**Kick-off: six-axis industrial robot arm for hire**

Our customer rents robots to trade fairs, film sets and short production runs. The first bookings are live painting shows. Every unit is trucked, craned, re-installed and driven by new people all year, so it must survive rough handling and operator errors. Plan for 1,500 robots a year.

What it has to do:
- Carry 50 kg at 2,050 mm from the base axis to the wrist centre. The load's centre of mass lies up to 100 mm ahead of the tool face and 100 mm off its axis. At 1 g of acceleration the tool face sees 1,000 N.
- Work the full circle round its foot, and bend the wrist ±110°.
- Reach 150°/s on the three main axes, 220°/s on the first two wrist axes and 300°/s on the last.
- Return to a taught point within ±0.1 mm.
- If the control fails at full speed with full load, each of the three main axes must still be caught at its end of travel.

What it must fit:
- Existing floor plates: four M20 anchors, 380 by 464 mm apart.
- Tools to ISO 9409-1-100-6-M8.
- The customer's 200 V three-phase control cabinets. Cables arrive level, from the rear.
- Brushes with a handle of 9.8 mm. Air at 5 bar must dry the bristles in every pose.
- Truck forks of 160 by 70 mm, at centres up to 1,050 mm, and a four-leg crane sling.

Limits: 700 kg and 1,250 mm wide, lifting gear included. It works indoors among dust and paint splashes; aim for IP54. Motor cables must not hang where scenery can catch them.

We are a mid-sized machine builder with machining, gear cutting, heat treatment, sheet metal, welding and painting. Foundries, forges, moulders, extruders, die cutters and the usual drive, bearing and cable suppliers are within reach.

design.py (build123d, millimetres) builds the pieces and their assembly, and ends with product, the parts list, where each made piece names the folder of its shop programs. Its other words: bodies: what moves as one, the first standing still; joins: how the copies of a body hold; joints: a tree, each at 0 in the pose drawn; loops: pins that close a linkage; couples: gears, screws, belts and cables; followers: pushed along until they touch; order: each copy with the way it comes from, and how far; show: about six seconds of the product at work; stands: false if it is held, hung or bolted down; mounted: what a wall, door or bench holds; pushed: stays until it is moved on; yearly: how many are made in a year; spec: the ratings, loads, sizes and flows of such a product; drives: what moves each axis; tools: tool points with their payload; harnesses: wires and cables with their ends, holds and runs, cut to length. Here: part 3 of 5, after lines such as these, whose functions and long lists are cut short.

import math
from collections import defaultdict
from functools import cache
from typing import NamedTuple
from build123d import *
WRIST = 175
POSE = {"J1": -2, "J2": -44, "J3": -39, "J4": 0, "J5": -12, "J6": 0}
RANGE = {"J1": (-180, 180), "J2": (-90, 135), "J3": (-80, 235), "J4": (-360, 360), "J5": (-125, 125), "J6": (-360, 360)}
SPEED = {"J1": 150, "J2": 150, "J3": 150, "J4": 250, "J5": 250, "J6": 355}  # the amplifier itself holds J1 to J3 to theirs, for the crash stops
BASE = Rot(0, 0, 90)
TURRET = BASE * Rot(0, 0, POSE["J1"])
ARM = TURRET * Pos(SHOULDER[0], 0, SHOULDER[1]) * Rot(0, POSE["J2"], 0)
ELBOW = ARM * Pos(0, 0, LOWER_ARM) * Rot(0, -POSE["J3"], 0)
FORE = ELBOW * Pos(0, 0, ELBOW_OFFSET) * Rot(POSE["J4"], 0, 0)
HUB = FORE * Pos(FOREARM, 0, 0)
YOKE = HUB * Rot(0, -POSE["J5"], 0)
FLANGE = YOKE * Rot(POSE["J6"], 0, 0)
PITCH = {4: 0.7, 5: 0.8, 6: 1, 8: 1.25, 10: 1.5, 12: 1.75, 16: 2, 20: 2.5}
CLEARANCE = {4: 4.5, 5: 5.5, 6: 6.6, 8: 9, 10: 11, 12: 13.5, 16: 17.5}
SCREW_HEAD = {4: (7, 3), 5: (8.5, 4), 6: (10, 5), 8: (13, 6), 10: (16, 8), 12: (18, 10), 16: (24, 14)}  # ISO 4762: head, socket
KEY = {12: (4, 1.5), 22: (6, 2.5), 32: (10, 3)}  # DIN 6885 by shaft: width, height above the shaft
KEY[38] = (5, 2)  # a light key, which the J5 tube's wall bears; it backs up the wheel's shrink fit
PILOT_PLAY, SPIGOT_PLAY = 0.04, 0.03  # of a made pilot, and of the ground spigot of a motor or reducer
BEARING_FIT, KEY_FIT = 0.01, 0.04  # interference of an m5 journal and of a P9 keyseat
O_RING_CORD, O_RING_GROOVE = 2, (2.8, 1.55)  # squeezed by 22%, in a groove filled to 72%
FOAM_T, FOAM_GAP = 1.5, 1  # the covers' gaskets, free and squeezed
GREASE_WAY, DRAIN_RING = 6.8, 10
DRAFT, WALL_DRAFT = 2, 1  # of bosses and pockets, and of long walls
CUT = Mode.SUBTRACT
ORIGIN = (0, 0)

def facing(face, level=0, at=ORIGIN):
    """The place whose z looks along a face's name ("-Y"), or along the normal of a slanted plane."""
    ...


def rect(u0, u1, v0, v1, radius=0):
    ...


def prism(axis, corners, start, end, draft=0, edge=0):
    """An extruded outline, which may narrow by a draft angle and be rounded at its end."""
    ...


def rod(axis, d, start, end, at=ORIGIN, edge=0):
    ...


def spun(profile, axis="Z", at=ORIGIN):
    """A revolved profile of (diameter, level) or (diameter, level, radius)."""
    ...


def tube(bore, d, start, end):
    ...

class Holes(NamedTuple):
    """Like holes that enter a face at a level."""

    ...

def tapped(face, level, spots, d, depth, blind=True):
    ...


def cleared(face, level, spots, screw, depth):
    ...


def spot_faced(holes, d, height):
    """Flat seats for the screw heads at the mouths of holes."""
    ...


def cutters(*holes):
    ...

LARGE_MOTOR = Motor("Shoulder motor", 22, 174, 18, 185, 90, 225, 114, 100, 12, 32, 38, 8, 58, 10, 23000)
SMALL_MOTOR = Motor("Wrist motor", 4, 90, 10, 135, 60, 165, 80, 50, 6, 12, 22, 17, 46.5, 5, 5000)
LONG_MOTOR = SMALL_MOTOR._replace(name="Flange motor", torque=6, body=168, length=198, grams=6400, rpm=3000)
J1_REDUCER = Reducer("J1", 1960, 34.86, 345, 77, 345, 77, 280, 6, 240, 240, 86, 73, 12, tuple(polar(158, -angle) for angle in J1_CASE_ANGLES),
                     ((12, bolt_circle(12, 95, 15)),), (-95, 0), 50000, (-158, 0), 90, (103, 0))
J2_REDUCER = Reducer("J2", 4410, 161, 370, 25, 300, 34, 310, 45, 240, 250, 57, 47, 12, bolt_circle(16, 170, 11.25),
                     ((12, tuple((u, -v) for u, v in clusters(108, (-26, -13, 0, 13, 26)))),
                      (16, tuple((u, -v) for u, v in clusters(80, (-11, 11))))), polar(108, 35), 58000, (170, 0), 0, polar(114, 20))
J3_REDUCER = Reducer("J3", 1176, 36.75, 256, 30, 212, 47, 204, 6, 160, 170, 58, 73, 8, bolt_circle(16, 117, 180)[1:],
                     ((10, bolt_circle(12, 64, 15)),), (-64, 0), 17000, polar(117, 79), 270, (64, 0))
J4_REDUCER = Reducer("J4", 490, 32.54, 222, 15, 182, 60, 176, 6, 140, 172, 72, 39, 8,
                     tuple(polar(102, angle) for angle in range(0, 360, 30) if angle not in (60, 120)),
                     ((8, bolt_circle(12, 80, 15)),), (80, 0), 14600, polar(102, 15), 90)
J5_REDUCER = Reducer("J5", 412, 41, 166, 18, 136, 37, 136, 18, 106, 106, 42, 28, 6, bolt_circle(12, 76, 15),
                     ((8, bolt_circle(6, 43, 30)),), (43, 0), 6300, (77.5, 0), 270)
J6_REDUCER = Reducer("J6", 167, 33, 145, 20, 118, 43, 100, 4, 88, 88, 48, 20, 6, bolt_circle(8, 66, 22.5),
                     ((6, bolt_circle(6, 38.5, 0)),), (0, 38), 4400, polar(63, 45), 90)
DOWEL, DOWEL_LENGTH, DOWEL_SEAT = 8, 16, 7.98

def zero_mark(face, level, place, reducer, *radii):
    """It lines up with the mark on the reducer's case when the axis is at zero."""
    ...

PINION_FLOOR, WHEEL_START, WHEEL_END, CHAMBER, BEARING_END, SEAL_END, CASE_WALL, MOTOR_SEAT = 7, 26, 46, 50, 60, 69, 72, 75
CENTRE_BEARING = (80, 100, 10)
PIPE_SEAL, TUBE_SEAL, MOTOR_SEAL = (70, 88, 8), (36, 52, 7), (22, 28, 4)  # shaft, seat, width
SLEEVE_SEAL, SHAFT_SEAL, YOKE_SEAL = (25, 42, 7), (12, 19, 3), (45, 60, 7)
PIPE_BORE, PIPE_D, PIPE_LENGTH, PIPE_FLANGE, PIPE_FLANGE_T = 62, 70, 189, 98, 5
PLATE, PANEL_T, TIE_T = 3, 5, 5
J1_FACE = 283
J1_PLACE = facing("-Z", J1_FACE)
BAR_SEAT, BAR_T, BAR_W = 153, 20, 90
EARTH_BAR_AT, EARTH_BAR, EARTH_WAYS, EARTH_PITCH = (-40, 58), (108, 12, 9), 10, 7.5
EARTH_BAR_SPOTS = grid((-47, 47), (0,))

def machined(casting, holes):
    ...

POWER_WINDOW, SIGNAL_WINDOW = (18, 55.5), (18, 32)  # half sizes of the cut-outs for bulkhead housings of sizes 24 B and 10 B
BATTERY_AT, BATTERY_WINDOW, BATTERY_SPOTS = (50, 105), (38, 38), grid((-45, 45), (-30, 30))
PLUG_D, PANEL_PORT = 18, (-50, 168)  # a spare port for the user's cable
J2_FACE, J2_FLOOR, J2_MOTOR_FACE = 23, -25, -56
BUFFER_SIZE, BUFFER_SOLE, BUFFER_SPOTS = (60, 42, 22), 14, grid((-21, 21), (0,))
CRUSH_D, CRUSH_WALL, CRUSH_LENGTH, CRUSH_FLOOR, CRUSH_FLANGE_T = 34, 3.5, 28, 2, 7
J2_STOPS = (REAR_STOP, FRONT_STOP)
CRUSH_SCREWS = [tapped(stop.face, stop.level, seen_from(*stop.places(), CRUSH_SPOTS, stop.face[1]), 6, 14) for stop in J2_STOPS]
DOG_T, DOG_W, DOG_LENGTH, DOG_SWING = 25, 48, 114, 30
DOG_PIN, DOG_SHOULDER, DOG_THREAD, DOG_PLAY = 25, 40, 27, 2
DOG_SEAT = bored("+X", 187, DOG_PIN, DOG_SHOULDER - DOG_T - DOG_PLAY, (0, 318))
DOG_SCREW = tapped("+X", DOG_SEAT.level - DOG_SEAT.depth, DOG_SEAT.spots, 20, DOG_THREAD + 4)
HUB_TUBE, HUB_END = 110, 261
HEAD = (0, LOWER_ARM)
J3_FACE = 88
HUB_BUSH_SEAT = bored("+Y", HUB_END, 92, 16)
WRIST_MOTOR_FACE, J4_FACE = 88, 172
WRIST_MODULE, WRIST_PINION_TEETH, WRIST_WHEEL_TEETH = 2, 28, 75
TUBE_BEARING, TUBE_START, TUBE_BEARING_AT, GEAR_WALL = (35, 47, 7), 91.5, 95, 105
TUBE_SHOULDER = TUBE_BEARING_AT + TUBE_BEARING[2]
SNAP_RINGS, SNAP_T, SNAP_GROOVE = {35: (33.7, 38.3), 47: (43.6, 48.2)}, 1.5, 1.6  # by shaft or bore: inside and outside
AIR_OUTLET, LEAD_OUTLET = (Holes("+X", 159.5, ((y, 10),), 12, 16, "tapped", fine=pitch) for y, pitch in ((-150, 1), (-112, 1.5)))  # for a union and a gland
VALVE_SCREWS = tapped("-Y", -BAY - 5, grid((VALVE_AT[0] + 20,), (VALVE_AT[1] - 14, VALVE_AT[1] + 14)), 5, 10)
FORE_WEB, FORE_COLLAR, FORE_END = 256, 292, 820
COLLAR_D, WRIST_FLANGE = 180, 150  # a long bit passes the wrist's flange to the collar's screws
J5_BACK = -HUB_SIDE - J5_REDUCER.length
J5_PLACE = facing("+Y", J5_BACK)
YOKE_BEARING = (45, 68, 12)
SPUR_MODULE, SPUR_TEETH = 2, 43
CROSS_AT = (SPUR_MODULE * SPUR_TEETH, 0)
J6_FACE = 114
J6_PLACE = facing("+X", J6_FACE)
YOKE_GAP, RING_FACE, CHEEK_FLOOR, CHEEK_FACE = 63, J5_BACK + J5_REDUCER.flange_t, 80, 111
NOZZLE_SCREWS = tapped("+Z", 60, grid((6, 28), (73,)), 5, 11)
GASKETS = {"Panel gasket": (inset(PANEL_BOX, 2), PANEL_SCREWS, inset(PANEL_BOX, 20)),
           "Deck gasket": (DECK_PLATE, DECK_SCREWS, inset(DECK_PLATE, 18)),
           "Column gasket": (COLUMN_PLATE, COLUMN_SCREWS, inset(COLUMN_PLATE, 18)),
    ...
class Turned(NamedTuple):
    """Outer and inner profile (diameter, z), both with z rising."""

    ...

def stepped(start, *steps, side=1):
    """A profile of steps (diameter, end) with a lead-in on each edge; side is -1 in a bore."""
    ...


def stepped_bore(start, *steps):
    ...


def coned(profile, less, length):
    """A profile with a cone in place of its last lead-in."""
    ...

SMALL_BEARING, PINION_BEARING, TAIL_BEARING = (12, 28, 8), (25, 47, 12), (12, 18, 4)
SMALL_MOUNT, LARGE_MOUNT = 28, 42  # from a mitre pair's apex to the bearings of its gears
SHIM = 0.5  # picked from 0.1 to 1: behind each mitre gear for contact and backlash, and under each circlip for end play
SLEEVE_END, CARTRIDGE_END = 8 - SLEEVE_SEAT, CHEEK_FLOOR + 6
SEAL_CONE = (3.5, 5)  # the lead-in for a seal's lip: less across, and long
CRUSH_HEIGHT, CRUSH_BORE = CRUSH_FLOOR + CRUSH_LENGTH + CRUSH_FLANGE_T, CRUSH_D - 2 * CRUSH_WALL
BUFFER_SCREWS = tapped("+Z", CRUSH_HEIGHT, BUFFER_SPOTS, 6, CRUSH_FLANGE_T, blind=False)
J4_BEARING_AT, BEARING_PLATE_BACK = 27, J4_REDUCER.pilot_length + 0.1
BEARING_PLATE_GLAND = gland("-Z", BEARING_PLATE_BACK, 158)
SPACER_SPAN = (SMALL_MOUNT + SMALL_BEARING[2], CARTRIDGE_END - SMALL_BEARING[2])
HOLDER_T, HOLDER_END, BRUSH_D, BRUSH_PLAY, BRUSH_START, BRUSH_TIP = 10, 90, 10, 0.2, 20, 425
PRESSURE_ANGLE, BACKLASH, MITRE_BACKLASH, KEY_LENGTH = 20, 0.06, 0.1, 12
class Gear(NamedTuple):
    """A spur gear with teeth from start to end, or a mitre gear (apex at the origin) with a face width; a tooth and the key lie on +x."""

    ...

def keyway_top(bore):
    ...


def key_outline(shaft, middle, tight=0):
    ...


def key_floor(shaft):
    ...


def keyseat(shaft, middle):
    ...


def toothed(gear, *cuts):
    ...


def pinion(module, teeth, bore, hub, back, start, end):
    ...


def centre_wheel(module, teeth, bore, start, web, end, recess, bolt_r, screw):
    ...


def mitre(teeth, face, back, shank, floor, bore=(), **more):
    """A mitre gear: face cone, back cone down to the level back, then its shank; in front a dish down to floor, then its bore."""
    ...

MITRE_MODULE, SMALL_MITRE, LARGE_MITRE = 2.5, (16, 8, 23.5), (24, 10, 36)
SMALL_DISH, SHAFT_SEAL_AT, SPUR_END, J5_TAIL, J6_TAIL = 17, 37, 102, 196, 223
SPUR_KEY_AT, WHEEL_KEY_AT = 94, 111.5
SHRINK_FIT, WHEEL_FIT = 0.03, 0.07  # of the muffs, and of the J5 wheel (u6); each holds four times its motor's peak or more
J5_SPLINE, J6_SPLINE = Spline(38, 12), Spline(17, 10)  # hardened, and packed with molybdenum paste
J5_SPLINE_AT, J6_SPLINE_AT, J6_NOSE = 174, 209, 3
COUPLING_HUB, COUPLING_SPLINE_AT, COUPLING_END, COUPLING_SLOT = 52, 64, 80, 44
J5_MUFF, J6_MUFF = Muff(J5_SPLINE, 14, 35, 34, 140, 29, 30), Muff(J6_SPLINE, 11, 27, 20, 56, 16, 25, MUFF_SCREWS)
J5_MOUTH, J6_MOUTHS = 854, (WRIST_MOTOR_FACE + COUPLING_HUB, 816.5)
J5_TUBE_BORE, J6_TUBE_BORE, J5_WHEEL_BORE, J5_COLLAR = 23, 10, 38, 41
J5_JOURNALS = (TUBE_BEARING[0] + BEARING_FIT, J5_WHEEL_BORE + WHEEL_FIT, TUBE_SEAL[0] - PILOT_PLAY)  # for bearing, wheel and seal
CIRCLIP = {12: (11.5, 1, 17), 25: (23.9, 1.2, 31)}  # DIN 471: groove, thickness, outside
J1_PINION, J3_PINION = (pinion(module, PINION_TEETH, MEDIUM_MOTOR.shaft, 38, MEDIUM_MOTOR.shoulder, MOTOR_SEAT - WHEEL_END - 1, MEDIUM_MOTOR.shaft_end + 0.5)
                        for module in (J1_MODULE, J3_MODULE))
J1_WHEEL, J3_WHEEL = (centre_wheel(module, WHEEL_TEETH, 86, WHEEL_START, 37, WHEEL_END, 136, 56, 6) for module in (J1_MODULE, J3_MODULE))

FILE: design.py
J4_WHEEL = centre_wheel(WRIST_MODULE, WRIST_WHEEL_TEETH, 50, 38, 44, 50, 84, 33, 5)
J5_WHEEL_SPAN = (GEAR_WALL + 2, GEAR_WALL + 14)
J5_WHEEL = Gear(WRIST_MODULE, WRIST_WHEEL_TEETH, Turned(stepped(J5_WHEEL_SPAN[0], (WRIST_MODULE * (WRIST_WHEEL_TEETH + 2), J5_WHEEL_SPAN[1])),
                                                        stepped_bore(J5_WHEEL_SPAN[0], (J5_WHEEL_BORE, J5_WHEEL_SPAN[1]))), *J5_WHEEL_SPAN, keyed=J5_WHEEL_BORE)
WRIST_PINION = pinion(WRIST_MODULE, WRIST_PINION_TEETH, SMALL_MOTOR.shaft, 26, SMALL_MOTOR.shoulder, 33, SMALL_MOTOR.shaft_end + 0.5)
SPUR_GEAR = pinion(SPUR_MODULE, SPUR_TEETH, 12, 22, CARTRIDGE_END, 93, SPUR_END)


def journals(bearing, start, rear, end):
    """Two bearing seats, with the shaft relieved between them."""
    d, _, width = bearing
    return [(d + BEARING_FIT, start + width), (d - PILOT_PLAY, rear), (d + BEARING_FIT, end)]


J5_MITRE = mitre(*LARGE_MITRE, [(38, 50 - SHIM)], SMALL_MOUNT, [(22, 50 - SHIM)], keyed=22)
J6_MITRE = mitre(*SMALL_MITRE, [(19, SMALL_MOUNT - SHIM)], SMALL_DISH, [(12, SMALL_MOUNT - SHIM)], keyed=12)
J5_SHAFT = mitre(*LARGE_MITRE, [(36, LARGE_MOUNT - SHIM), *journals(PINION_BEARING, LARGE_MOUNT, SLEEVE_END - PINION_BEARING[2], SLEEVE_END + 1),
                                (25 - PILOT_PLAY, J5_SPLINE_AT - 5), (J5_SPLINE.tip, J5_TAIL)], SMALL_MOUNT,
                 [(SMALL_BEARING[1], SMALL_MOUNT + SMALL_BEARING[2]), (22, SHAFT_SEAL_AT), (SHAFT_SEAL[1], SHAFT_SEAL_AT + SHAFT_SEAL[2]),
                  (16, J5_TAIL - TAIL_BEARING[2]), (TAIL_BEARING[1], J5_TAIL)])
J6_SHAFT = mitre(*SMALL_MITRE, [(17, SMALL_MOUNT - SHIM), *journals(SMALL_BEARING, SMALL_MOUNT, J5_TAIL - TAIL_BEARING[2], J5_TAIL + 1),
                                (12 - PILOT_PLAY, J6_SPLINE_AT - 5), (J6_SPLINE.tip, J6_TAIL), (8.5, J6_TAIL + J6_NOSE)], SMALL_DISH)
CROSS_SHAFT = mitre(*SMALL_MITRE, [(17, SMALL_MOUNT - SHIM), *journals(SMALL_BEARING, SMALL_MOUNT, SPACER_SPAN[1], CARTRIDGE_END - 0.5),
                                   (12 - PILOT_PLAY, SPUR_END - 0.5)], SMALL_DISH, holes=(tapped("+Z", SPUR_END - 0.5, [ORIGIN], 5, 12),))
J6_COUPLING = Turned(stepped(SMALL_MOTOR.shoulder, (J6_MUFF.d, COUPLING_HUB), (J6_SPLINE.tip, COUPLING_END)),
                     (*stepped_bore(SMALL_MOTOR.shoulder, (SMALL_MOTOR.shaft, COUPLING_HUB))[:2], (SMALL_MOTOR.shaft, SMALL_MOTOR.shaft_end + 0.5),
                      (CLEARANCE[5], SMALL_MOTOR.shaft_end + 0.5), (CLEARANCE[5], COUPLING_END)))


def circlip_groove(shaft, start):
    return tube(CIRCLIP[shaft][0], shaft + 1, start, start + CIRCLIP[shaft][1] + 0.1)


def make_j1_pinion():
    return toothed(J1_PINION)


def make_j1_wheel():
    return toothed(J1_WHEEL)


def make_j3_pinion():
    return toothed(J3_PINION)


def make_j3_wheel():
    return toothed(J3_WHEEL)


def make_j4_wheel():
    return toothed(J4_WHEEL)


def make_j5_wheel():
    return toothed(J5_WHEEL)


def make_wrist_pinion():
    return toothed(WRIST_PINION)


def make_spur_gear():
    return toothed(SPUR_GEAR)


def make_j5_mitre_gear():
    return toothed(J5_MITRE)


def make_j6_mitre_gear():
    return toothed(J6_MITRE)


def make_j5_pinion_shaft():
    return toothed(J5_SHAFT, *J5_SPLINE.cutters(J5_SPLINE_AT, J5_TAIL), circlip_groove(25, SLEEVE_END + SHIM))


def make_j6_pinion_shaft():
    return toothed(J6_SHAFT, *J6_SPLINE.cutters(J6_SPLINE_AT, J6_TAIL), circlip_groove(12, J5_TAIL + SHIM))


def make_cross_shaft():
    return toothed(CROSS_SHAFT, keyseat(12, SPUR_KEY_AT))


def make_j6_coupling():
    half = KEY[SMALL_MOTOR.shaft][0] / 2
    with BuildPart() as coupling:
        add(J6_COUPLING.solid())
        add(J6_SPLINE.cutters(COUPLING_SPLINE_AT, COUPLING_END), mode=CUT)
        add(prism("X", rect(-half, half, 0, COUPLING_SLOT, half), 4, J6_MUFF.d), mode=CUT)
    return coupling.part


def make_muff(muff):
    with BuildPart() as sleeve:
        add(muff.blank.solid())
        add([prism("Z", muff.spline.hub_outline(), muff.start - 2, muff.end + 2), *cutters(*muff.holes)], mode=CUT)
    return sleeve.part


def spigot_span(muff, mouth, inward):
    """The levels of a tube's shoulder and of its end, for a muff with its funnel at the mouth."""
    return mouth + inward * muff.length, mouth + inward * (muff.length - muff.spigot_length)


def j5_tube_blank():
    """Ahead of its seal track the tube is thinner than the seal's lip, which only meets the cone."""
    shoulder, end = spigot_span(J5_MUFF, J5_MOUTH, -1)
    bearing_seat, wheel_seat, track = zip(J5_JOURNALS, (TUBE_SHOULDER, J5_WHEEL.end, FORE_WEB + SEAL_CONE[1]))
    rear = coned(stepped(TUBE_START, bearing_seat, wheel_seat, (J5_COLLAR, J5_WHEEL.end + 2), track), *SEAL_CONE)
    front = stepped(0, (rear[-1][0], shoulder), (J5_MUFF.spigot + SHRINK_FIT, end))[2:]
    return Turned(rear + front, stepped_bore(TUBE_START, (MOTOR_SEAL[1], TUBE_START + MOTOR_SEAL[2]), (J5_TUBE_BORE, end)))


def j6_tube_blank():
    (rear, start), (front, end) = (spigot_span(J6_MUFF, mouth, inward) for mouth, inward in zip(J6_MOUTHS, (1, -1)))
    spigot = J6_MUFF.spigot + SHRINK_FIT
    return Turned(stepped(start, (spigot, rear), (J6_MUFF.d, front), (spigot, end)), ((J6_TUBE_BORE, start), (J6_TUBE_BORE, end)))


def make_j5_drive_tube():
    with BuildPart() as drive:
        add(j5_tube_blank().solid())
        add(keyseat(J5_WHEEL.keyed, WHEEL_KEY_AT), mode=CUT)
        add(tube(*SNAP_RINGS[35], TUBE_BEARING_AT - SNAP_GROOVE, TUBE_BEARING_AT), mode=CUT)
    return drive.part


def make_j6_drive_tube():
    with BuildPart() as drive:
        add(j6_tube_blank().solid())
    return drive.part


# ---------------------------------------------------------------- Bought units and standard parts
PILOT_TO_RING = 4  # a unit's O-ring is so much wider than its pilot
LIP_GRIP, RIM_GRIP = 0.6, 0.3  # of a shaft seal, on the diameter


def o_ring_groove(pilot, level, into):
    return tube(pilot + 3.2, pilot + 3.2 + 2 * O_RING_GROOVE[0], level, level + into * O_RING_GROOVE[1])


def make_o_ring(bore):
    return Torus((bore + O_RING_CORD) / 2, O_RING_CORD / 2)


def make_screw(d, length):
    head, socket = SCREW_HEAD[d]
    with BuildPart() as screw:
        add(spun([(0, -length), (d - 1.2, -length), (d, 0.6 - length), (d, 0), (head, 0), (head, 0.9 * d), (head - 0.2 * d, d), (0, d)]))
        with BuildSketch(Plane.XY.offset(d)):
            RegularPolygon(socket / 2, 6, major_radius=False)
        extrude(amount=-0.55 * d, mode=CUT)
    return screw.part


def make_set_screw(d, length=8):
    with BuildPart() as screw:
        add(spun([(0, -length), (d - 1.2, -length), (d, 0.6 - length), (d, 0), (0, 0)]))
        with BuildSketch():
            RegularPolygon(d / 4, 6, major_radius=False)
        extrude(amount=-3, mode=CUT)
    return screw.part


def make_dowel():
    return spun([(0, 0), (DOWEL - 1.6, 0), (DOWEL, 0.8), (DOWEL, DOWEL_LENGTH - 0.8), (DOWEL - 1.6, DOWEL_LENGTH), (0, DOWEL_LENGTH)])


WASHER = {5: (5.3, 17, 2), 10: (10.5, 28, 4)}
HARD_WASHER = {8: (8.4, 16, 1.6), 10: (10.5, 20, 2), 12: (13, 24, 2.5), 16: (17, 30, 3)}  # ISO 7089, 300 HV
SHIM_D, KEYED_SHIM_D = {12: 15, 25: 35}, {12: 19, 22: 32}
EARTH_WASHER, LUG_T = (6.4, 11, 0.7), 1  # DIN 6798 A


def make_washer(screw):
    bore, d, thickness = WASHER[screw]
    return tube(bore, d, 0, thickness)


def make_hard_washer(screw):
    bore, d, thickness = HARD_WASHER[screw]
    return tube(bore, d, 0, thickness)


def make_shim(shaft):
    return tube(shaft + 0.1, SHIM_D[shaft], 0, SHIM)


def make_keyed_shim(shaft):
    half = KEY[shaft][0] / 2 + 0.1
    return tube(shaft + 0.1, KEYED_SHIM_D[shaft], 0, SHIM) - prism("Z", rect(0, keyway_top(shaft), -half, half), 0, SHIM)


def make_earth_washer():
    bore, d, thickness = EARTH_WASHER
    return tube(bore, d, 0, thickness)


def make_earth_bar():
    length, height, thickness = EARTH_BAR
    ways = [((k - (EARTH_WAYS - 1) / 2) * EARTH_PITCH, 0) for k in range(EARTH_WAYS)]
    with BuildPart() as bar:
        add(prism("Z", rect(-length / 2, length / 2, -height / 2, height / 2), 0, thickness))
        add([rod("Z", 6, thickness, thickness + 4, at) for at in ways])
        add(cleared("+Z", thickness, EARTH_BAR_SPOTS, 6, thickness).cutters(), mode=CUT)
    return bar.part


def make_shoulder_screw():
    with BuildPart() as screw:
        add(Turned(stepped(-DOG_THREAD, (DOG_SCREW.d, 0), (DOG_PIN - PILOT_PLAY, DOG_SHOULDER), (36, DOG_SHOULDER + 16))).solid())
        with BuildSketch(Plane.XY.offset(DOG_SHOULDER + 16)):
            RegularPolygon(6, 6, major_radius=False)
        extrude(amount=-9, mode=CUT)
    return screw.part


def make_pipe_bush():
    """Two of them line a cable pipe from end to end."""
    bore, rim, length = PIPE_BORE - 6, PIPE_D - 1, (PIPE_LENGTH + PIPE_FLANGE_T) / 2 - 0.2
    return spun([(bore, -length), (PIPE_BORE - 1, -length), (PIPE_BORE, 2 - length), (PIPE_BORE, 0), (rim, 0), (rim, 4, 1), (bore, 4, 5)])


def make_hub_bush():
    """Its bell mouth and its skirt line the arm's tube as far as the harness runs along the J2 axis."""
    seat, depth = HUB_BUSH_SEAT.d, HUB_BUSH_SEAT.depth - 1
    return spun([(seat - 13, -30, 1), (seat - 9, -30), (seat - 9, -depth), (seat - 1, -depth), (seat, 2 - depth), (seat, 0), (seat + 11, 0), (seat + 11, 4, 1.5),
                 (seat - 13, 4, 10)])


def make_blind_plug():
    return spun([(0, 0), (PLUG_D - 3, 0), (PLUG_D - 3, -7), (PLUG_D - 1, -7), (PLUG_D, -5), (PLUG_D, 0), (PLUG_D + 5, 0), (PLUG_D + 5, 2, 1.5), (0, 2)])


def make_v_ring():
    """It is stretched onto the arm's tube, and its lip runs on the back of the duct."""
    bore = HUB_TUBE - 2.4
    return spun([(bore, -9), (bore + 14, -9), (bore + 14, -5), (bore + 8, -4.5), (bore + 20, -0.6), (bore + 19, 0.3), (bore + 4, -3.5), (bore, -3.5)])


def make_key(shaft):
    return prism("X", key_outline(shaft, 0), 0, KEY[shaft][0])


def make_circlip(shaft):
    groove, thickness, d = CIRCLIP[shaft]
    return tube(groove, d, 0, thickness) - prism("Z", rect(0, d, -1.5, 1.5), 0, thickness)


def make_snap_ring(size):
    return tube(*SNAP_RINGS[size], 0, SNAP_T) - prism("Z", rect(0, size, -2, 2), 0, SNAP_T)


def ball_track(size, play=0):
    bore, d, width = size
    return tube(bore + 0.22 * (d - bore) - 2 * play, (bore + d) / 2, 0.35 * width - play, 0.65 * width + play)


def make_inner_ring(size):
    bore, d, width = size
    return tube(bore, bore + 0.32 * (d - bore), 0, width) - ball_track(size, PILOT_PLAY)


def make_outer_ring(size):
    bore, d, width = size
    shield, land = bore + 0.32 * (d - bore) + 0.2, d - 0.3 * (d - bore)
    return spun([(shield, 0.3), (land, 0.3), (land, 0), (d, 0), (d, width), (land, width), (land, width - 0.3), (shield, width - 0.3)]) + ball_track(size)


def make_lip_seal(bore, d, width):
    return spun([(bore + 2, 0), (d, 0), (d, width), (d - 3, width), (d - 3, 2), (bore + 5, 2), (bore + 4, width - 1), (bore, width - 1), (bore, width - 2)])


def make_rotary_seal(bore, d, width):
    """Its lip and its open side look up, toward the grease."""
    wall, lip, rim = min((d - bore) / 8, 1.5), bore - LIP_GRIP, d + RIM_GRIP
    return spun([(bore + wall, 0), (rim, 0), (rim, width), (d - 2 * wall, width), (d - 2 * wall, width / 3), (bore + 4 * wall, width / 3),
                 (bore + 3 * wall, 0.9 * width), (lip, 0.9 * width), (lip, 0.7 * width)])


def end_thread(motor):
    return tapped("+Z", motor.shaft_end, [ORIGIN], motor.end_screw, 2.5 * motor.end_screw)


SOCKET_BLOCKS = {SMALL_MOTOR: 37, LONG_MOTOR: 53}  # the wrist's motors have both sockets in a block, so far from the axis


def motor_socket(motor, signal):
    """The mouth of the power or the encoder socket; z is the way out."""
    if motor in SOCKET_BLOCKS:
        return facing("-Z", -SMALL_MOTOR.body - 3, (SOCKET_BLOCKS[motor], 10 if signal else -10))
    return facing("+X", motor.cap / 2 + 8, (0, -motor.body - 18)) if signal else facing("+X", motor.flange / 2 + 5, (0, 22 - motor.body))


def motor_bore(motor):
    return motor.flange - 12


def make_motor_housing(motor):
    half, socket = motor.flange / 2, motor_socket(motor, False)
    with BuildPart() as housing:
        add(prism("Z", rect(-half, half, -half, half, round(half / 3)), 0, -motor.flange_t))
        with BuildSketch():
            RegularPolygon(half - 1, 8, major_radius=False, rotation=22.5)
        extrude(amount=-motor.body)
        add(Turned(stepped(-1, (motor.spigot - SPIGOT_PLAY, 3))).solid())
        if motor in SOCKET_BLOCKS:
            add(prism("Z", rect(31, SOCKET_BLOCKS[motor] + 6, -18, 18), -motor.flange_t, socket.position.Z))
        else:
            add(rod("Z", 40 if motor is LARGE_MOTOR else 22, -8, 0).moved(socket))
        add([rod("Z", motor_bore(motor), -motor.flange_t, 5 - motor.body), o_ring_groove(motor.spigot, 0, -1)], mode=CUT)
        add(rod("Z", motor.collar + 0.1, 3, -motor.body), mode=CUT)
        add(cutters(cleared("+Z", 0, motor.spots(), motor.bolt, motor.flange_t)), mode=CUT)
    return housing.part


def make_motor_stator(motor):
    start, end, gap, d = -motor.flange_t - 2, -0.7 * motor.body, motor.flange / 2 + 1, motor_bore(motor)
    return spun([(gap + 6, start, 4), (d - 6, start, 4), (d - 6, start - 12), (d, start - 12), (d, end + 12), (d - 6, end + 12), (d - 6, end, 4),
                 (gap + 6, end, 4), (gap + 6, end + 12), (gap, end + 12), (gap, start - 12), (gap + 6, start - 12)])


def make_motor_brake(motor):
    back = 5 - motor.body
    return tube(motor.collar + 3, motor_bore(motor) - 4, back, back + 28) - rod("Z", motor_bore(motor) - 16, back + 19.8, back + 24.2)


def make_motor_rotor(motor):
    width, above = KEY[motor.shaft]
    with BuildPart() as rotor:
        add(rod("Z", motor.collar, -motor.body - 10, motor.shoulder))
        add(Turned(stepped(0, (motor.shaft - 0.02, motor.shaft_end))).solid())
        add(prism("X", rect(-width / 2, width / 2, motor.shoulder + 4, motor.shaft_end - 4, width / 2), 0, motor.shaft / 2 + above))
        add(rod("Z", motor.collar + 2, -motor.flange_t - 0.1, 5.1 - motor.body))
        add(rod("Z", motor.flange / 2, -motor.flange_t - 14, 12 - 0.7 * motor.body))  # magnets
        add(rod("Z", motor_bore(motor) - 18, 25 - motor.body, 29 - motor.body))  # brake disc
        add(rod("Z", motor.cap - 20, -motor.body - 10, -motor.body - 12))  # code disc
        add(cutters(end_thread(motor)), mode=CUT)
    return rotor.part


def make_encoder_cap(motor):
    with BuildPart() as cap:
        add(rod("Z", motor.cap, -motor.body, -motor.length, edge=5))
        if motor not in SOCKET_BLOCKS:
            add(rod("Z", 17, -10, 0).moved(motor_socket(motor, True)))
        add(rod("Z", motor.cap - 6, -motor.body, 3 - motor.length), mode=CUT)
    return cap.part


def make_encoder_board(motor):
    with BuildPart() as board:
        add(rod("Z", motor.cap - 6, -motor.body - 16, -motor.body - 17.6))
        with Locations((0, 0, -motor.body - 18.6), (motor.cap / 2 - 16, 0, -motor.body - 15)):
            Box(10, 10, 2)
    return board.part


def main_bearing(reducer):
    """Bore, outside and width of a reducer's two angular-contact bearings, and where each begins."""
    section = round(reducer.core / 14) + 2
    start = 4 if reducer.pilot_length < 10 else 8 - reducer.pilot_length
    return (reducer.core, reducer.core + 2 * section, section), (start, reducer.body_end - 8 - section)


def case_threads(reducer):
    return [tapped("-Z", 0, reducer.case_spots, reducer.case_bolt, 24)] if reducer is J1_REDUCER else []


def case_seal_face(reducer):
    """The level of the flange's face that lies on the casting, and the way into the flange from there."""
    return (reducer.flange_t, -1) if reducer is J5_REDUCER else (0, 1)


def output_threads(reducer):
    blind = reducer is not J4_REDUCER
    return [tapped("+Z", reducer.length, spots, d, 2 * d + 2 if blind else 11, blind) for d, spots in reducer.output_spots if reducer not in CARRIER_BOLTS]


def make_reducer_case(reducer):
    (core, seat, width), (first, second) = main_bearing(reducer)
    bolts = case_threads(reducer) or [cleared("+Z", reducer.flange_t, reducer.case_spots, reducer.case_bolt, reducer.flange_t)]
    level, into = case_seal_face(reducer)
    pin = Holes("-Z" if into > 0 else "+Z", level, (reducer.case_dowel,), DOWEL_SEAT, DOWEL_LENGTH / 2)
    mark = zero_mark("+Z", reducer.body_end, Pos(), reducer, reducer.body / 2 - 5, reducer.body / 2 + 1)
    with BuildPart() as case:
        add(Turned(stepped(0, (reducer.flange, reducer.flange_t))).solid())
        add(Turned(stepped(-reducer.pilot_length, (reducer.pilot - SPIGOT_PLAY, 2))).solid())
        if reducer.body < reducer.flange:
            add(Turned(stepped(4, (reducer.body - SPIGOT_PLAY, reducer.body_end))).solid())
        add([rod("Z", core + 4, -reducer.pilot_length, reducer.body_end), o_ring_groove(reducer.pilot, *case_seal_face(reducer))], mode=CUT)
        add([rod("Z", seat, first, second + width), rod("Z", core + 14, reducer.body_end - 6, reducer.body_end)], mode=CUT)
        add(cutters(*bolts, pin, mark), mode=CUT)
    return case.part


def make_reducer_carrier(reducer):
    (core, seat, width), (first, second) = main_bearing(reducer)
    back = 0 if reducer.pilot_length < 10 else -reducer.pilot_length
    with BuildPart() as carrier:
        add(rod("Z", core - PILOT_PLAY, back, reducer.body_end + 2))
        add(Turned(stepped(reducer.body_end + 1, (reducer.output - SPIGOT_PLAY, reducer.length))).solid())
        add(rod("Z", seat - 2, first + width + 0.05, second - 0.05))  # the cycloid discs
        if reducer in CENTRE_WHEELS:
            add(rod("Z", reducer.bore, back, reducer.length), mode=CUT)
            add(centre_gear_journal(reducer, 0.1), mode=CUT)
        elif reducer is J2_REDUCER:
            add(rod("Z", reducer.bore, back, 28), mode=CUT)
        else:
            add(input_journal(reducer, 0.1).moved(input_place(reducer)), mode=CUT)
        if bolts := CARRIER_BOLTS.get(reducer):
            add(cutters(bolts, spot_faced(bolts, round(1.5 * bolts.d), bolts.level - back)), mode=CUT)
        if reducer.drain:
            add(rod("Z", GREASE_WAY, back, reducer.length, reducer.drain), mode=CUT)
        add(cutters(*output_threads(reducer), Holes("+Z", reducer.length, (reducer.dowel,), DOWEL_SEAT, DOWEL_LENGTH / 2)), mode=CUT)
    return carrier.part


def make_main_bearing(reducer):
    (bore, d, width), _ = main_bearing(reducer)
    return Turned(stepped(0, (d, width)), stepped_bore(0, (bore, width))).solid()


CENTRE_WHEELS = {J1_REDUCER: J1_WHEEL, J3_REDUCER: J3_WHEEL, J4_REDUCER: J4_WHEEL}
INPUT_MITRES = {J5_REDUCER: J5_MITRE, J6_REDUCER: J6_MITRE}
CARRIER_BOLTS = {reducer: cleared("-Z", seat, reducer.output_spots[0][1], reducer.output_spots[0][0], reducer.length - seat)
                 for reducer, seat in ((J1_REDUCER, 14), (J5_REDUCER, -8))}


def wheel_threads(reducer):
    wheel = CENTRE_WHEELS[reducer]
    return tapped("+Z", wheel.start, wheel.holes[0].spots, *((5, 14) if reducer is J4_REDUCER else (6, 11)), blind=False)


def centre_gear_journal(reducer, play=0):
    d = reducer.bore + 11 + play
    return spun([(0, -30 - play), (d + 8, -30 - play), (d + 8, play - 15), (d, play - 15), (d, 16), (0, 16)])


def make_centre_gear(reducer):
    wheel, threads = CENTRE_WHEELS[reducer], wheel_threads(reducer)
    pilot = wheel.blank.inside[1][0] - PILOT_PLAY
    with BuildPart() as gear:
        add(centre_gear_journal(reducer))
        add(rod("Z", pilot, 10, CHAMBER))
        if reducer is J4_REDUCER:
            add(Turned(stepped(J4_BEARING_AT - 3, (CENTRE_BEARING[0] + 5, J4_BEARING_AT), (CENTRE_BEARING[0] + BEARING_FIT, wheel.start))).solid())
        else:
            add(rod("Z", 2 * threads.spots[0][0] + 14, wheel.start - threads.depth, wheel.start))
            add(Turned(stepped(40, (CENTRE_BEARING[0] + BEARING_FIT, BEARING_END))).solid())
        add([rod("Z", reducer.bore, -30, BEARING_END), *threads.cutters()], mode=CUT)
    return gear.part


INPUT_NOSE = 30


def make_j2_input_gear():
    width, end = KEY[LARGE_MOTOR.shaft][0], LARGE_MOTOR.shaft_end
    with BuildPart() as gear:
        add(Turned(stepped(LARGE_MOTOR.shoulder, (J2_REDUCER.bore - 1, end + INPUT_NOSE))).solid())
        add(rod("Z", LARGE_MOTOR.shaft, 0, end + 0.5), mode=CUT)
        add([rod("Z", CLEARANCE[10], end, end + INPUT_NOSE), prism("Z", rect(10, keyway_top(LARGE_MOTOR.shaft), -width / 2, width / 2), 0, end)], mode=CUT)
    return gear.part


def input_place(reducer):
    """The apex of the mitre gear on a wrist reducer's input shaft."""
    return facing("-Z", -J5_BACK) if reducer is J5_REDUCER else Pos(0, 0, CROSS_AT[0] - J6_FACE)


def input_journal(reducer, play=0):
    start, d = INPUT_MITRES[reducer].blank.outside[-1][1] + SHIM, reducer.bore + play
    tail = reducer.pilot_length - J5_BACK if reducer is J5_REDUCER else start + 38
    return spun([(0, start), (d, start), (d, start + 20 - play), (d + 6, start + 20 - play), (d + 6, start + 34 + play), (d - 10, start + 34 + play),
                 (d - 10, tail + play), (0, tail + play)])


def make_end_cap(reducer):
    back, seat = -reducer.pilot_length, reducer.core + 4
    return spun([(0, back - 3), (reducer.pilot - 6, back - 3, 1.5), (reducer.pilot - 6, back), (seat, back), (seat, back + 5), (seat - 3, back + 5),
                 (seat - 3, back - 1), (0, back - 1)])


def input_thread(reducer):
    gear = INPUT_MITRES[reducer]
    screw = 10 if gear.keyed > 12 else 5
    return tapped("-Z", gear.blank.inside[1][1] + 0.5, [ORIGIN], screw, 2.5 * screw)


def make_input_shaft(reducer):
    gear, thread = INPUT_MITRES[reducer], input_thread(reducer)
    (width, above), end = KEY[gear.keyed], gear.blank.outside[-1][1]
    with BuildPart() as shaft:
        add(input_journal(reducer))
        add(Turned(stepped(thread.level, (gear.keyed - 0.02, end + 2))).solid())
        add(prism("X", rect(-width / 2, width / 2, thread.level + 1, end - 0.5), 0, gear.keyed / 2 + above))
        add(thread.cutters(), mode=CUT)
    return shaft.part


def make_eyebolt():
    with BuildPart() as eyebolt:
        add(spun([(0, -BAR_T), (16, -BAR_T), (16, 0), (35, 0), (35, 5), (20, 13), (0, 13)]))
        with Locations((0, 0, 33)):
            Torus(24.5, 6.5, rotation=(0, 90, 0))
    return eyebolt.part


def make_buffer(size, spots, corner):
    length, width, height = size
    bolts = cleared("+Z", 7, spots, 6, 7)
    return machined(prism("Z", rect(-length / 2, length / 2, -width / 2, width / 2, corner), 0, height, edge=corner / 4), [bolts, spot_faced(bolts, 12, height - 7)])


def make_socket(window, spots):
    """A bulkhead socket with the top-entry hood of the controller's cable, held by a latch at each end; the cables leave straight back."""
    w, h = window
    with BuildPart() as socket:
        add(prism("Z", rect(-21.5, 21.5, -h - 14.5, h + 14.5, 4), 0, 5))
        add(prism("Z", rect(1 - w, w - 1, 1 - h, h - 1, 3), 0, -12))
        add(prism("Z", rect(-20, 20, -h - 3, h + 3, 6), 0, 27))
        add(prism("Z", rect(-21.5, 21.5, -h - 4, h + 4, 8), 27, 84, DRAFT, edge=4))
        for side in (1, -1):
            add(prism("Z", rect(-23, 23, *sorted((side * (h - 20), side * (h - 8))), 2), 10, 38, edge=1.5))
            add(rod("X", 9, -24.5, 24.5, (side * (h - 14), 32)))
        add([rod("Z", 28, 80, 106, (0, y), edge=4) for y in ((-24, 24) if window is POWER_WINDOW else (0,))])
        add(cutters(cleared("+Z", 5, spots, 4, 5)), mode=CUT)
    return socket.part


def make_battery_case():
    w, h = BATTERY_WINDOW
    with BuildPart() as case:
        add(prism("Z", rect(-51, 51, -42, 42, 5), 0, 5))
        add(prism("Z", rect(1 - w, w - 1, 1 - h, h - 1, 8), -62, 14, edge=3))
        add(cutters(cleared("+Z", 5, BATTERY_SPOTS, 4, 5)), mode=CUT)
    return case.part


LEAD_D, GLAND_THREAD, UNION_THREAD, UNION_PORTS = 3, 8, 18, {"low": -2.5, "high": 2.5}


def make_cable_gland():
    """Its seal is drawn down onto the lead's jacket."""
    with BuildPart() as fitting:
        with BuildSketch():
            RegularPolygon(7.5, 6, major_radius=False)
        extrude(amount=12)
        add([rod("Z", LEAD_OUTLET.d, -GLAND_THREAD, 0), rod("Z", 14, 12, 19, edge=4)])
        add([rod("Z", 7, -GLAND_THREAD, 8), rod("Z", LEAD_D, 8, 19)], mode=CUT)
    return fitting.part


NOZZLE_BASE, NOZZLE_T, NOZZLE_BALL, NOZZLE_LENGTH = rect(-20, 38, 67, 97, 4), 27, (40, 87, 78), 150
NOZZLE_PORT = (-10, 112, NOZZLE_BALL[2])


def make_air_nozzle():
    """It rides on the yoke, and its tube is set to point at the bristles, which lie on the J6 axis."""
    aim = Plane(NOZZLE_BALL, z_dir=Vector(WRIST + BRUSH_TIP - 12, 0, 0) - Vector(NOZZLE_BALL)).location
    (x, mouth, z), sole = NOZZLE_PORT, NOZZLE_SCREWS.level
    with BuildPart() as nozzle:
        add(prism("Z", NOZZLE_BASE, sole, sole + NOZZLE_T, edge=2))
        add(rod("Y", 12, NOZZLE_BALL[1], mouth, (x, z), edge=1))
        add(spun([(0, -6), (14, -6), (14, 10, 3), (6, 10), (6, NOZZLE_LENGTH - 8), (2.5, NOZZLE_LENGTH), (0, NOZZLE_LENGTH)]).moved(aim))
        add([rod("Y", 4, NOZZLE_BALL[1] - 3, mouth, (x, z)), rod("X", 3, x, NOZZLE_BALL[0], NOZZLE_BALL[1:]),
             spun([(0, -3), (4, -3), (4, NOZZLE_LENGTH - 9), (1, NOZZLE_LENGTH), (0, NOZZLE_LENGTH)]).moved(aim)], mode=CUT)
        add(cutters(cleared("+Z", sole + NOZZLE_T, NOZZLE_SCREWS.spots, 5, NOZZLE_T)), mode=CUT)
    return nozzle.part


HOSE_D, STRAP_W, STRAP_T = 6, 8, 2
FOREARM_STRAP, WRIST_STRAP = (107.4, 644), (WRIST_FLANGE, FORE_END + 8)  # the diameter that each goes round, and its place along the forearm


def strap_eye(d):
    return (d + HOSE_D) / 2 + STRAP_T


def make_hose_strap(d):
    with BuildPart() as strap:
        with BuildSketch(Plane.YZ):
            Circle(d / 2 + STRAP_T)
            with Locations((0, strap_eye(d))):
                Circle(HOSE_D / 2 + 1.5)
                Circle(HOSE_D / 2, mode=CUT)
            Circle(d / 2 - 0.2, mode=CUT)
        extrude(amount=STRAP_W / 2, both=True)
    return strap.part


def make_air_union():
    with BuildPart() as union:
        with BuildSketch():
            RegularPolygon(8.5, 6, major_radius=False)
        extrude(amount=7)
        add(rod("Z", 12, -UNION_THREAD, 16))
        add([rod("Z", 4, 6, 16), rod("Z", 8, 0, 6), *(rod("Z", 2.1, -UNION_THREAD, 0, (0, v)) for v in UNION_PORTS.values())], mode=CUT)
    return union.part

def make_lock_nut():
    with BuildPart() as nut:
        with BuildSketch():
            RegularPolygon(9, 6, major_radius=False)
            Circle(6, mode=CUT)
        extrude(amount=6)
    return nut.part


VALVE_BODY, VALVE_T = rect(128, 200, 196, 248, 4), 28


def make_valve():
    with BuildPart() as valve:
        add(prism("Y", VALVE_BODY, VALVE_SCREWS.level, VALVE_SCREWS.level - VALVE_T, edge=2))
        add(cutters(cleared("+Y", VALVE_SCREWS.level, VALVE_SCREWS.spots, 5, VALVE_T)), mode=CUT)
    return valve.part


# ---------------------------------------------------------------- Pieces
YELLOW, DARK, BLACK = "#f2c200 paint", "#2e3033 paint", "#1b1b1d paint"
GEAR_STEEL, CAST_ALUMINIUM, SHEET = "case-hardening steel 16MnCr5", "aluminium A356", "mild steel S235"  # the foundry delivers the three aluminium links in T6
MADE = [("cast iron", DARK, ["Base"]),
        ("ductile iron", YELLOW, ["Turret", "Wrist hub", "Wrist yoke"]),
        (CAST_ALUMINIUM, YELLOW, ["Turret hood", "Cable duct", "Duct cover", "Lower arm", "Elbow housing", "Elbow hood", "Forearm"]),
        (SHEET, YELLOW, ["Deck plate", "Column plate", "Arm plate", "Head plate", "Elbow plate", "Wrist plate"]),
        (SHEET, BLACK, ["Connector panel", "Fork pocket"]),
        ("structural steel S355", BLACK, ["Pocket bar", "Stop dog"]),
        (SHEET, "zinc steel", ["Tie plate", "Lifting plate"]),
        ("steel C45", "blackened steel", ["Cable pipe", "Bearing sleeve", "Bearing cartridge", "Bearing spacer", "Tool flange",
                                          "J5 drive tube", "J6 drive tube"]),
        ("aluminium 6061-T6", "black anodised aluminium", ["Brush holder"]),
        ("aluminium 6061-T6", "aluminium", ["Bearing plate"]),
        ("alloy steel 42CrMo4", "blackened steel", ["J1 pinion", "J1 wheel", "J3 pinion", "J3 wheel", "J4 wheel", "J5 wheel", "Wrist pinion", "Spur gear",
                                                    "Stop sleeve"]),
        (GEAR_STEEL, "steel", ["J5 mitre gear", "J6 mitre gear", "J5 pinion shaft", "J6 pinion shaft", "Cross shaft", "J6 coupling", "J5 muff", "J6 muff"]),
        ("foam", "black rubber", list(GASKETS)),  # closed-cell CR
        ("rubber NBR", "black rubber", ["Wrist gasket"]),
        ("mild steel S235", YELLOW, ["Crush sleeve"])]  # normalised bar, which folds without cracking
BEARING_NAMES = {CENTRE_BEARING: "6816", TUBE_BEARING: "6807", YOKE_BEARING: "6909", PINION_BEARING: "6005", SMALL_BEARING: "6001", TAIL_BEARING: "6701"}

pieces = {name: {"folder": name.lower().replace(" ", "_"), "material": material, "finish": finish} for material, finish, names in MADE for name in names}
places, bodies = defaultdict(list), defaultdict(list, base=[])
joins, joints, couples, loops, drives = [], [], [], [], []


def bought(piece, name, finish, grams, material="steel", threads=(), **more):
    female = [{"male": False, "d": holes.d, "pitch": PITCH[holes.d], "from": tuple(mouth.position), "to": tuple(floor.position)}
              for holes in threads for mouth, floor in zip(holes.places(), holes.places(-holes.depth))]
    pieces[piece] = {"bought": name, "finish": finish, "material": material, "grams": round(grams, 1 if grams < 10 else None), **({"threads": female} if female else {}), **more}
    return piece


def ring_grams(bore, d, width):
    return math.pi / 4 * (d * d - bore * bore) * width * 0.00785


def male_thread(d, pitch, length):
    return [{"male": True, "d": d, "pitch": pitch, "from": (0, 0, 0), "to": (0, 0, -length)}]


def fit(piece, body, place):
    """Sets a copy in its place, and gives its name."""
    places[piece].append(place)
    bodies[body].append(f"{piece}-{len(places[piece])}")
    return bodies[body][-1]


def at(frame, *spot):
    return tuple((frame * Pos(*spot)).position)


def way(frame, *toward):
    return tuple(Vector(at(frame, *(toward or (0, 0, 1)))) - frame.position)


def along(place, z):
    return place * Pos(0, 0, z)


def flipped(place, z=0):
    return place * facing("-Z", z)


def step(copies, place=None, travel=60):
    """Puts copies on, from the side toward which the place's z points."""
    copies = [copies] if isinstance(copies, str) else list(copies)
    return {"put": copies, "from": way(place), "travel": travel} if place else {"put": copies}


def group(name, steps, place, travel):
    return [{"group": name, "steps": steps}, step("@" + name, place, travel)]


def screws(body, frame, holes, length, lift=0, d=None):
    """Socket screws of class 12.9, set with thread locker in a pattern of holes; their heads are lifted by what they clamp."""
    size = f"M{d or holes.d}x{length}"
    pieces["Screw " + size] = {"bought": "ISO4762 " + size, "finish": "blackened steel"}
    heads = [frame * place for place in holes.places(lift)]
    return step([fit("Screw " + size, body, head) for head in heads], heads[0], length + 2)


def washered_screws(body, frame, holes, length, d):
    """Screws on hard washers, which keep the aluminium under 250 MPa: M8 to 35 N m, M10 to 70, M12 to 125 and M16 to 280."""
    washer = bought(f"Hard washer M{d}", "hardened washer {} x {} x {}".format(*HARD_WASHER[d]), "blackened steel", d * d / 35)
    seats = [frame * place for place in holes.places()]
    return [step([fit(washer, body, seat) for seat in seats], seats[0], 20), screws(body, frame, holes, length, HARD_WASHER[d][2], d)]


def seal_bolts(body, frame, *ports):
    """Screws coated with thread sealant, which close the grease ports."""
    return [screws(body, frame, holes, holes.d) for holes in ports]


def flush_plug(body, frame, port):
    pieces["Grease plug"] = {"bought": "ISO4026 M8x8", "finish": "blackened steel"}
    place = frame * port.places()[0]
    return step(fit("Grease plug", body, place), place, 10)


def singly(together):
    return [{**together, "put": [copy]} for copy in together["put"]]


def set_in_sideways(ring):
    """A ring of screws or washers round the forearm's axis: its upper half comes from above, its lower half from below."""
    half, ahead = len(ring["put"]) // 2, way(FORE, ring["travel"], 0, 0)
    return [{"put": copies, "path": [ahead, way(FORE, 0, 0, rise)]} for copies, rise in ((ring["put"][:half], 120), (ring["put"][half:], -120))]


def cover(piece, body, frame, place, holes, length, thickness=PLATE, travel=40):
    return [step(fit(piece, body, frame * place), frame * holes.places()[0], travel), screws(body, frame, holes, length, thickness)]


def gasket(piece, body, frame, seat, holes):
    """A cover's gasket, squeezed evenly into the gap that begins at the seat."""
    return step(fit(piece, body, along(frame * seat, (FOAM_GAP - FOAM_T) / 2)), frame * holes.places()[0], 10)


def sealed_cover(piece, packing, body, frame, seat, holes, length, thickness=PLATE, travel=40):
    return [{**gasket(packing, body, frame, seat, holes), "travel": travel},
            *cover(piece, body, frame, along(seat, FOAM_GAP), holes, length, FOAM_GAP + thickness, travel)]


def left_gasket(piece, body, frame, holes):
    return {**gasket(piece, body, frame, facing("-Y", holes.level + FOAM_GAP), holes), "travel": 40}


def left_plate(piece, body, frame, holes, gap=FOAM_GAP):
    return cover(piece, body, frame, facing("-Y", holes.level + gap + PLATE), holes, 12, gap + PLATE)


def shim(shaft, body, place, travel=60, keyed=False):
    name, kind, d = ("Keyed shim", "arbor shim with keyway", KEYED_SHIM_D[shaft]) if keyed else ("Shim", "shim ring", SHIM_D[shaft])
    piece = bought(f"{name} {shaft}", f"{kind} {shaft} x {d} x {SHIM}, from a set of 0.1 to 1", "steel", ring_grams(shaft, d, SHIM))
    return step(fit(piece, body, place), place, travel)


def end_screw(body, place, d):
    """The washer and screw that hold a gear on the end of its shaft."""
    washer = bought(f"Washer M{d}", "heavy washer {} x {} x {}".format(*WASHER[d]), "blackened steel", d * d / 7)
    return [step(fit(washer, body, place), place, 20), screws(body, place, tapped("+Z", 0, [ORIGIN], d, 0), {5: 12, 10: 25}[d], WASHER[d][2])]


def bearing(size, place, inner_body, outer_body, shaft=None, housing=None, sealed=False):
    """Both rings of a ball bearing; a ring whose shaft or housing is named is a press fit, the other slides up to a shoulder.
    Those outside the grease chambers are sealed."""
    number, (bore, d, width) = BEARING_NAMES[size] + " 2RS" * (sealed and size is PINION_BEARING), size
    rings = []
    for ring, body, seat in (("inner", inner_body, shaft), ("outer", outer_body, housing)):
        piece = f"Bearing {number} {ring} ring"
        if bore <= 25 and not sealed:
            pieces[piece] = {"bought": "BEARING " + number}
        else:
            name = f"deep-groove ball bearing {bore} x {d} x {width}" + ", 2RS, sealed and greased for life" * sealed
            bought(piece, name, "steel", ring_grams(*size) * (0.22 if ring == "inner" else 0.5))
        rings.append(fit(piece, body, place))
        if seat:
            joins.append([rings[-1], seat, "press"])
    return rings


def o_ring(bore, body, face):
    """An O-ring in its groove; the face's z points out of the groove."""
    pieces[f"O-ring {bore}"] = {"bought": f"ORING {bore}x{O_RING_CORD}", "material": "rubber NBR"}
    return step(fit(f"O-ring {bore}", body, along(face, -O_RING_GROOVE[1] / 2)), face, 80)


def gland_ring(body, frame, groove):
    return o_ring(round(groove.d), body, frame * groove.places()[0])


def rotary_seal(piece, size, body, place, holder, lip_up=True):
    """A shaft seal that is pressed down onto a place."""
    bought(piece, "rotary shaft seal {} x {} x {}".format(*size), "black rubber", max(size[1] * size[2] / 28, 1), "rubber NBR")
    seal = fit(piece, body, place if lip_up else flipped(place, size[2]))
    joins.append([seal, holder, "press"])
    return step(seal, place, 90)


def dowel(body, place, holder):
    pieces["Dowel"] = {"bought": f"ISO2338 {DOWEL}x{DOWEL_LENGTH}"}
    pin = fit("Dowel", body, along(place, -DOWEL_LENGTH / 2))
    joins.append([pin, holder, "press"])
    return step(pin, place, 20)


def key(shaft, body, place, middle, holder):
    width = KEY[shaft][0]
    piece = bought(f"Key {width}", f"parallel key DIN 6885 A {width} x {width} x {KEY_LENGTH}", "steel", 2)
    copy = fit(piece, body, place * Pos(key_floor(shaft), 0, middle))
    joins.append([copy, holder, "press"])
    return step(copy, place * facing("+X"), 10)


def circlip(shaft, body, place, holder):
    copy = fit(bought(f"Circlip {shaft}", f"circlip DIN 471 {shaft}", "blackened steel", 1, "spring steel", flexible=True), body, place)
    joins.append([copy, holder, "snap"])
    return step(copy, place, 45)


def snap_ring(size, body, holder):
    name = f"snap ring without lugs for a {'shaft' if size == TUBE_BEARING[0] else 'bore'} of {size}, {SNAP_T} thick"
    copy = fit(bought(f"Snap ring {size}", name, "blackened steel", 3, "spring steel", flexible=True), body, along(J5_SHAFT_PLACE, TUBE_BEARING_AT - SNAP_T))
    joins.append([copy, holder, "snap"])
    return step(copy, flipped(J5_SHAFT_PLACE), 200)


def hinge(name, on, moves, place, **more):
    joints.append({"name": name, "type": "hinge", "on": on, "moves": moves, "at": tuple(place.position), "axis": way(place), **more})


def keyed_across(slotted, keyed, place, radius, middle):
    """A key or a spline's tooth in its groove, where a drive passes a joint and takes on that joint's turn."""
    loops.append({"between": [slotted, keyed], "type": "slot", "at": at(place, radius, 0, middle), "axis": way(place, 1, 0, 0), "along": way(place)})


def mesh(fixed, fixed_gear, free, free_gear):
    """Turns a free gear so that its teeth fit a fixed one's; gives its place and its turns for each turn of the other."""
    if fixed_gear.face:
        contact = fixed.position + Vector(way(fixed)) + Vector(way(free))
    else:
        contact = (fixed.position + free.position) / 2
    seen = [(place.inverse() * Pos(contact)).position for place in (fixed, free)]
    angles = [math.degrees(math.atan2(p.Y, p.X)) for p in seen]
    tangents = [Vector(way(place, -p.Y, p.X, 0)) for place, p in zip((fixed, free), seen)]
    ratio = math.copysign(fixed_gear.teeth / free_gear.teeth, tangents[0].dot(tangents[1]))
    return free * Rot(0, 0, angles[1] - 180 / free_gear.teeth - ratio * angles[0]), ratio


# ---------------------------------------------------------------- Axes and drives
LINKS = ["base", "turret", "lower arm", "elbow", "forearm", "yoke", "flange"]
AXES = {"J1": TURRET * facing("+Z", J1_FACE - 40), "J2": ARM * facing("+Y", J2_FACE), "J3": ELBOW * facing("-Y", J3_FACE + 20),
        "J4": FORE * facing("+X", J4_FACE + 25), "J5": YOKE * facing("-Y", RING_FACE), "J6": FLANGE * facing("+X", J6_FACE + 20)}
WRIST_AXES = ("J4", "J5", "J6")
for (axis, place), on, moves in zip(AXES.items(), LINKS, LINKS[1:]):
    held = {"after": {other: 0 for other in AXES if other != axis}} if axis in WRIST_AXES else {}
    hinge(axis, on, moves, place, range=[end - POSE[axis] for end in RANGE[axis]], **held)
CARRIERS = {"J1": BASE * J1_PLACE, "J2": ARM * facing("+Y", J2_FACE), "J3": ARM * facing("+Y", J3_FACE, HEAD),
            "J4": FORE * facing("+X", J4_FACE), "J5": HUB * J5_PLACE, "J6": FLANGE * J6_PLACE}
TURNS_WITH = {"J5": {"with": "J4"}, "J6": {"with": "J4"}}  # the J6 motor turns with J5 as well as J4
EFFICIENCY, PEAK_FACTOR = 0.85, 2.2


def reducer_part(reducer, part, finish, share, **more):
    name = f"{reducer.name} cycloidal reducer, {reducer.rated} N m, ratio {reducer.ratio}"
    return bought(f"{reducer.name} {part}", name, finish, share * reducer.grams, **more)


def reducer_unit(reducer, place, case_body, carrier_body, inner_part, inner_body, inner_place):
    """A reducer with its input part, its dowels and its O-ring; gives the steps and the input part's copy."""
    carrier = fit(reducer_part(reducer, "reducer carrier", "blackened steel", 0.52, threads=output_threads(reducer)), carrier_body, CARRIERS[reducer.name])
    copies = [fit(reducer_part(reducer, "reducer case", BLACK, 0.36, threads=case_threads(reducer)), case_body, place), carrier,
              fit(reducer_part(reducer, "lip seal", "black rubber", 0.003, material="rubber NBR"), case_body, along(place, reducer.body_end - 6)),
              *(fit(reducer_part(reducer, "main bearing", "steel", 0.04), case_body, along(place, z)) for z in main_bearing(reducer)[1])]
    inner = fit(inner_part, inner_body, inner_place)
    case_moves = LINKS.index(case_body) > LINKS.index(carrier_body)
    sense = round(Vector(way(inner_place)).dot(Vector(way(AXES[reducer.name])))) * (-1 if case_moves else 1)
    couples.append({"follows": inner_body, "drive": reducer.name, "ratio": sense * working_ratio(reducer), "unit": True,
                    "between": [inner, "J5 end cap-1" if reducer is J5_REDUCER else carrier]})
    level, into = case_seal_face(reducer)
    face = flipped(place, level) if into > 0 else along(place, level)
    pin = face * Pos(reducer.case_dowel[0], -into * reducer.case_dowel[1])
    return [step(copies + [inner] * (reducer is not J2_REDUCER)), dowel(carrier_body, CARRIERS[reducer.name] * Pos(*reducer.dowel, reducer.length), carrier),
            dowel(case_body, pin, copies[0]), o_ring(reducer.pilot + PILOT_TO_RING, case_body, face)], inner


def working_ratio(reducer):
    """At J5 the carrier stands and the case turns, which takes one off the ratio."""
    return reducer.ratio - (reducer is J5_REDUCER)


motor_places = {}


def motor_unit(reducer, motor, place, rotor_place, link, rotor_body, first_stage=1):
    """A motor with its O-ring; lists the drive of its axis."""
    name = f"AC servo motor 200 V {motor.torque} N m {motor.rpm} rpm with 90 V brake and absolute encoder"
    parts = [("housing", BLACK, 0.2, "aluminium"), ("stator", "copper", 0.42, "steel"), ("brake", "zinc steel", 0.14, "steel"),
             ("encoder cap", "#c8201e plastic", 0.012, "PBT-GF30"), ("encoder board", "#1d6b3a plastic", 0.002, "FR4")]
    copies = [fit(bought(f"{motor.name} {part}", name, finish, share * motor.grams, material), link, place) for part, finish, share, material in parts]
    rotor = fit(bought(f"{motor.name} rotor", name, "steel", 0.226 * motor.grams, threads=[end_thread(motor)]), rotor_body, rotor_place)
    geared = motor.torque * first_stage * working_ratio(reducer) * EFFICIENCY
    rated = reducer.rated if geared > reducer.rated else int(geared / 10) * 10
    drives.append({"joint": reducer.name, "by": [copies[0], rotor], "rated": rated, "peak": round(rated * PEAK_FACTOR), "speed": SPEED[reducer.name], "brake": True,
                   **TURNS_WITH.get(reducer.name, {})})
    motor_places[reducer.name] = (motor, place, copies[0], copies[3])
    return [step([*copies, rotor]), o_ring(motor.spigot + PILOT_TO_RING, link, place)]


def geared_motor(reducer, motor, place, link, piece, gear, wheel_copy, wheel_body, wheel_place, wheel, hub_out=False):
    """A motor whose pinion meshes with a wheel that is there already."""
    body = reducer.name + " rotor"
    rotor_place, ratio = mesh(wheel_place, wheel, place, gear)
    steps = motor_unit(reducer, motor, place, rotor_place, link, body, abs(ratio))
    copy = fit(piece, body, flipped(rotor_place, motor.shoulder + gear.end) if hub_out else rotor_place)
    hinge(body, link, body, place)
    couples.append({"follows": body, "drive": wheel_body, "ratio": ratio, "between": [copy, wheel_copy]})
    steps += [step(copy, place), *end_screw(body, along(rotor_place, gear.end), motor.end_screw)]
    return group(reducer.name + " motor", steps, flipped(place), 70)


def hollow_reducer(reducer, place, case_body, carrier_body):
    """Gives the steps of a hollow reducer, those of its centre wheel, and what a motor needs to mesh with the wheel."""
    body, wheel, inward = reducer.name + " centre gear", CENTRE_WHEELS[reducer], flipped(place)
    part = reducer_part(reducer, "centre gear", "steel", 0.037, threads=[wheel_threads(reducer)])
    steps, gear = reducer_unit(reducer, place, case_body, carrier_body, part, body, inward)
    copy = fit(reducer.name + " wheel", body, inward)
    hinge(body, case_body, body, along(inward, CHAMBER + 5))
    wheel_steps = [step(copy, inward), screws(body, inward, wheel_threads(reducer), 16 if reducer is J4_REDUCER else 20, wheel.holes[0].depth)]
    if reducer is J4_REDUCER:
        support = [step(fit("Bearing plate", case_body, inward)), gland_ring(case_body, inward, BEARING_PLATE_GLAND)]
        steps += [*group("bearing plate", support, inward, 60), step(bearing(CENTRE_BEARING, along(inward, J4_BEARING_AT), body, case_body, gear), inward)]
    else:
        wheel_steps.append(step(bearing(CENTRE_BEARING, along(inward, CHAMBER), body, case_body, gear), inward))
    return steps, wheel_steps, (copy, body, inward, wheel)


def pipe_seal(place, link, casting):
    return rotary_seal("Pipe seal", PIPE_SEAL, link, along(place, -SEAL_END), casting)


def cable_pipe(body, frame, place, holes, groove):
    """A pipe with a rounded bush in each mouth, which keeps the harness off the steel."""
    place, bush = frame * place, bought("Pipe bush", f"push-in liner bush for a bore of {PIPE_BORE}", "black plastic", 65, "PA6")
    pipe = fit("Cable pipe", body, place)
    steps = [step(pipe)]
    for mouth in (flipped(place, -PIPE_FLANGE_T), along(place, PIPE_LENGTH)):
        steps.append(step(fit(bush, body, mouth), mouth, 110))
        joins.append([*steps[-1]["put"], pipe, "press"])
    return [gland_ring(body, frame, groove), *group(body + " pipe", steps, flipped(place), PIPE_LENGTH + 15), screws(body, frame, holes, 12, PIPE_FLANGE_T)]


def stop_dog():
    pivot = TURRET * DOG_SCREW.places()[0]
    pin = bought("Shoulder screw", f"shoulder screw ISO 7379 {DOG_PIN} x {DOG_SHOULDER}, M{DOG_SCREW.d}", "blackened steel", 335)
    pieces[pin]["threads"] = male_thread(DOG_SCREW.d, DOG_SCREW.pitch, DOG_THREAD)
    back = along(pivot, DOG_SEAT.depth + DOG_PLAY / 2)
    hinge("dog", "turret", "dog", along(back, DOG_T / 2), range=[-DOG_SWING, DOG_SWING], holds_by="load")
    return [step(fit("Stop dog", "dog", back), pivot, 170), step(fit(pin, "turret", pivot), pivot, 170)]


def j2_stops():
    buffer = bought("Buffer", "urethane buffer {} x {} x {}, 95 Shore A, on a steel sole of {}".format(*BUFFER_SIZE, BUFFER_SOLE), "black rubber", 275)
    steps = []
    for stop, holes in zip(J2_STOPS, CRUSH_SCREWS):
        seat, = stop.places()
        steps += [*cover("Crush sleeve", "turret", TURRET, seat, holes, 14, CRUSH_FLOOR),
                  *cover(buffer, "turret", TURRET * seat, Pos(0, 0, CRUSH_HEIGHT), BUFFER_SCREWS, 14, 7)]
    return steps
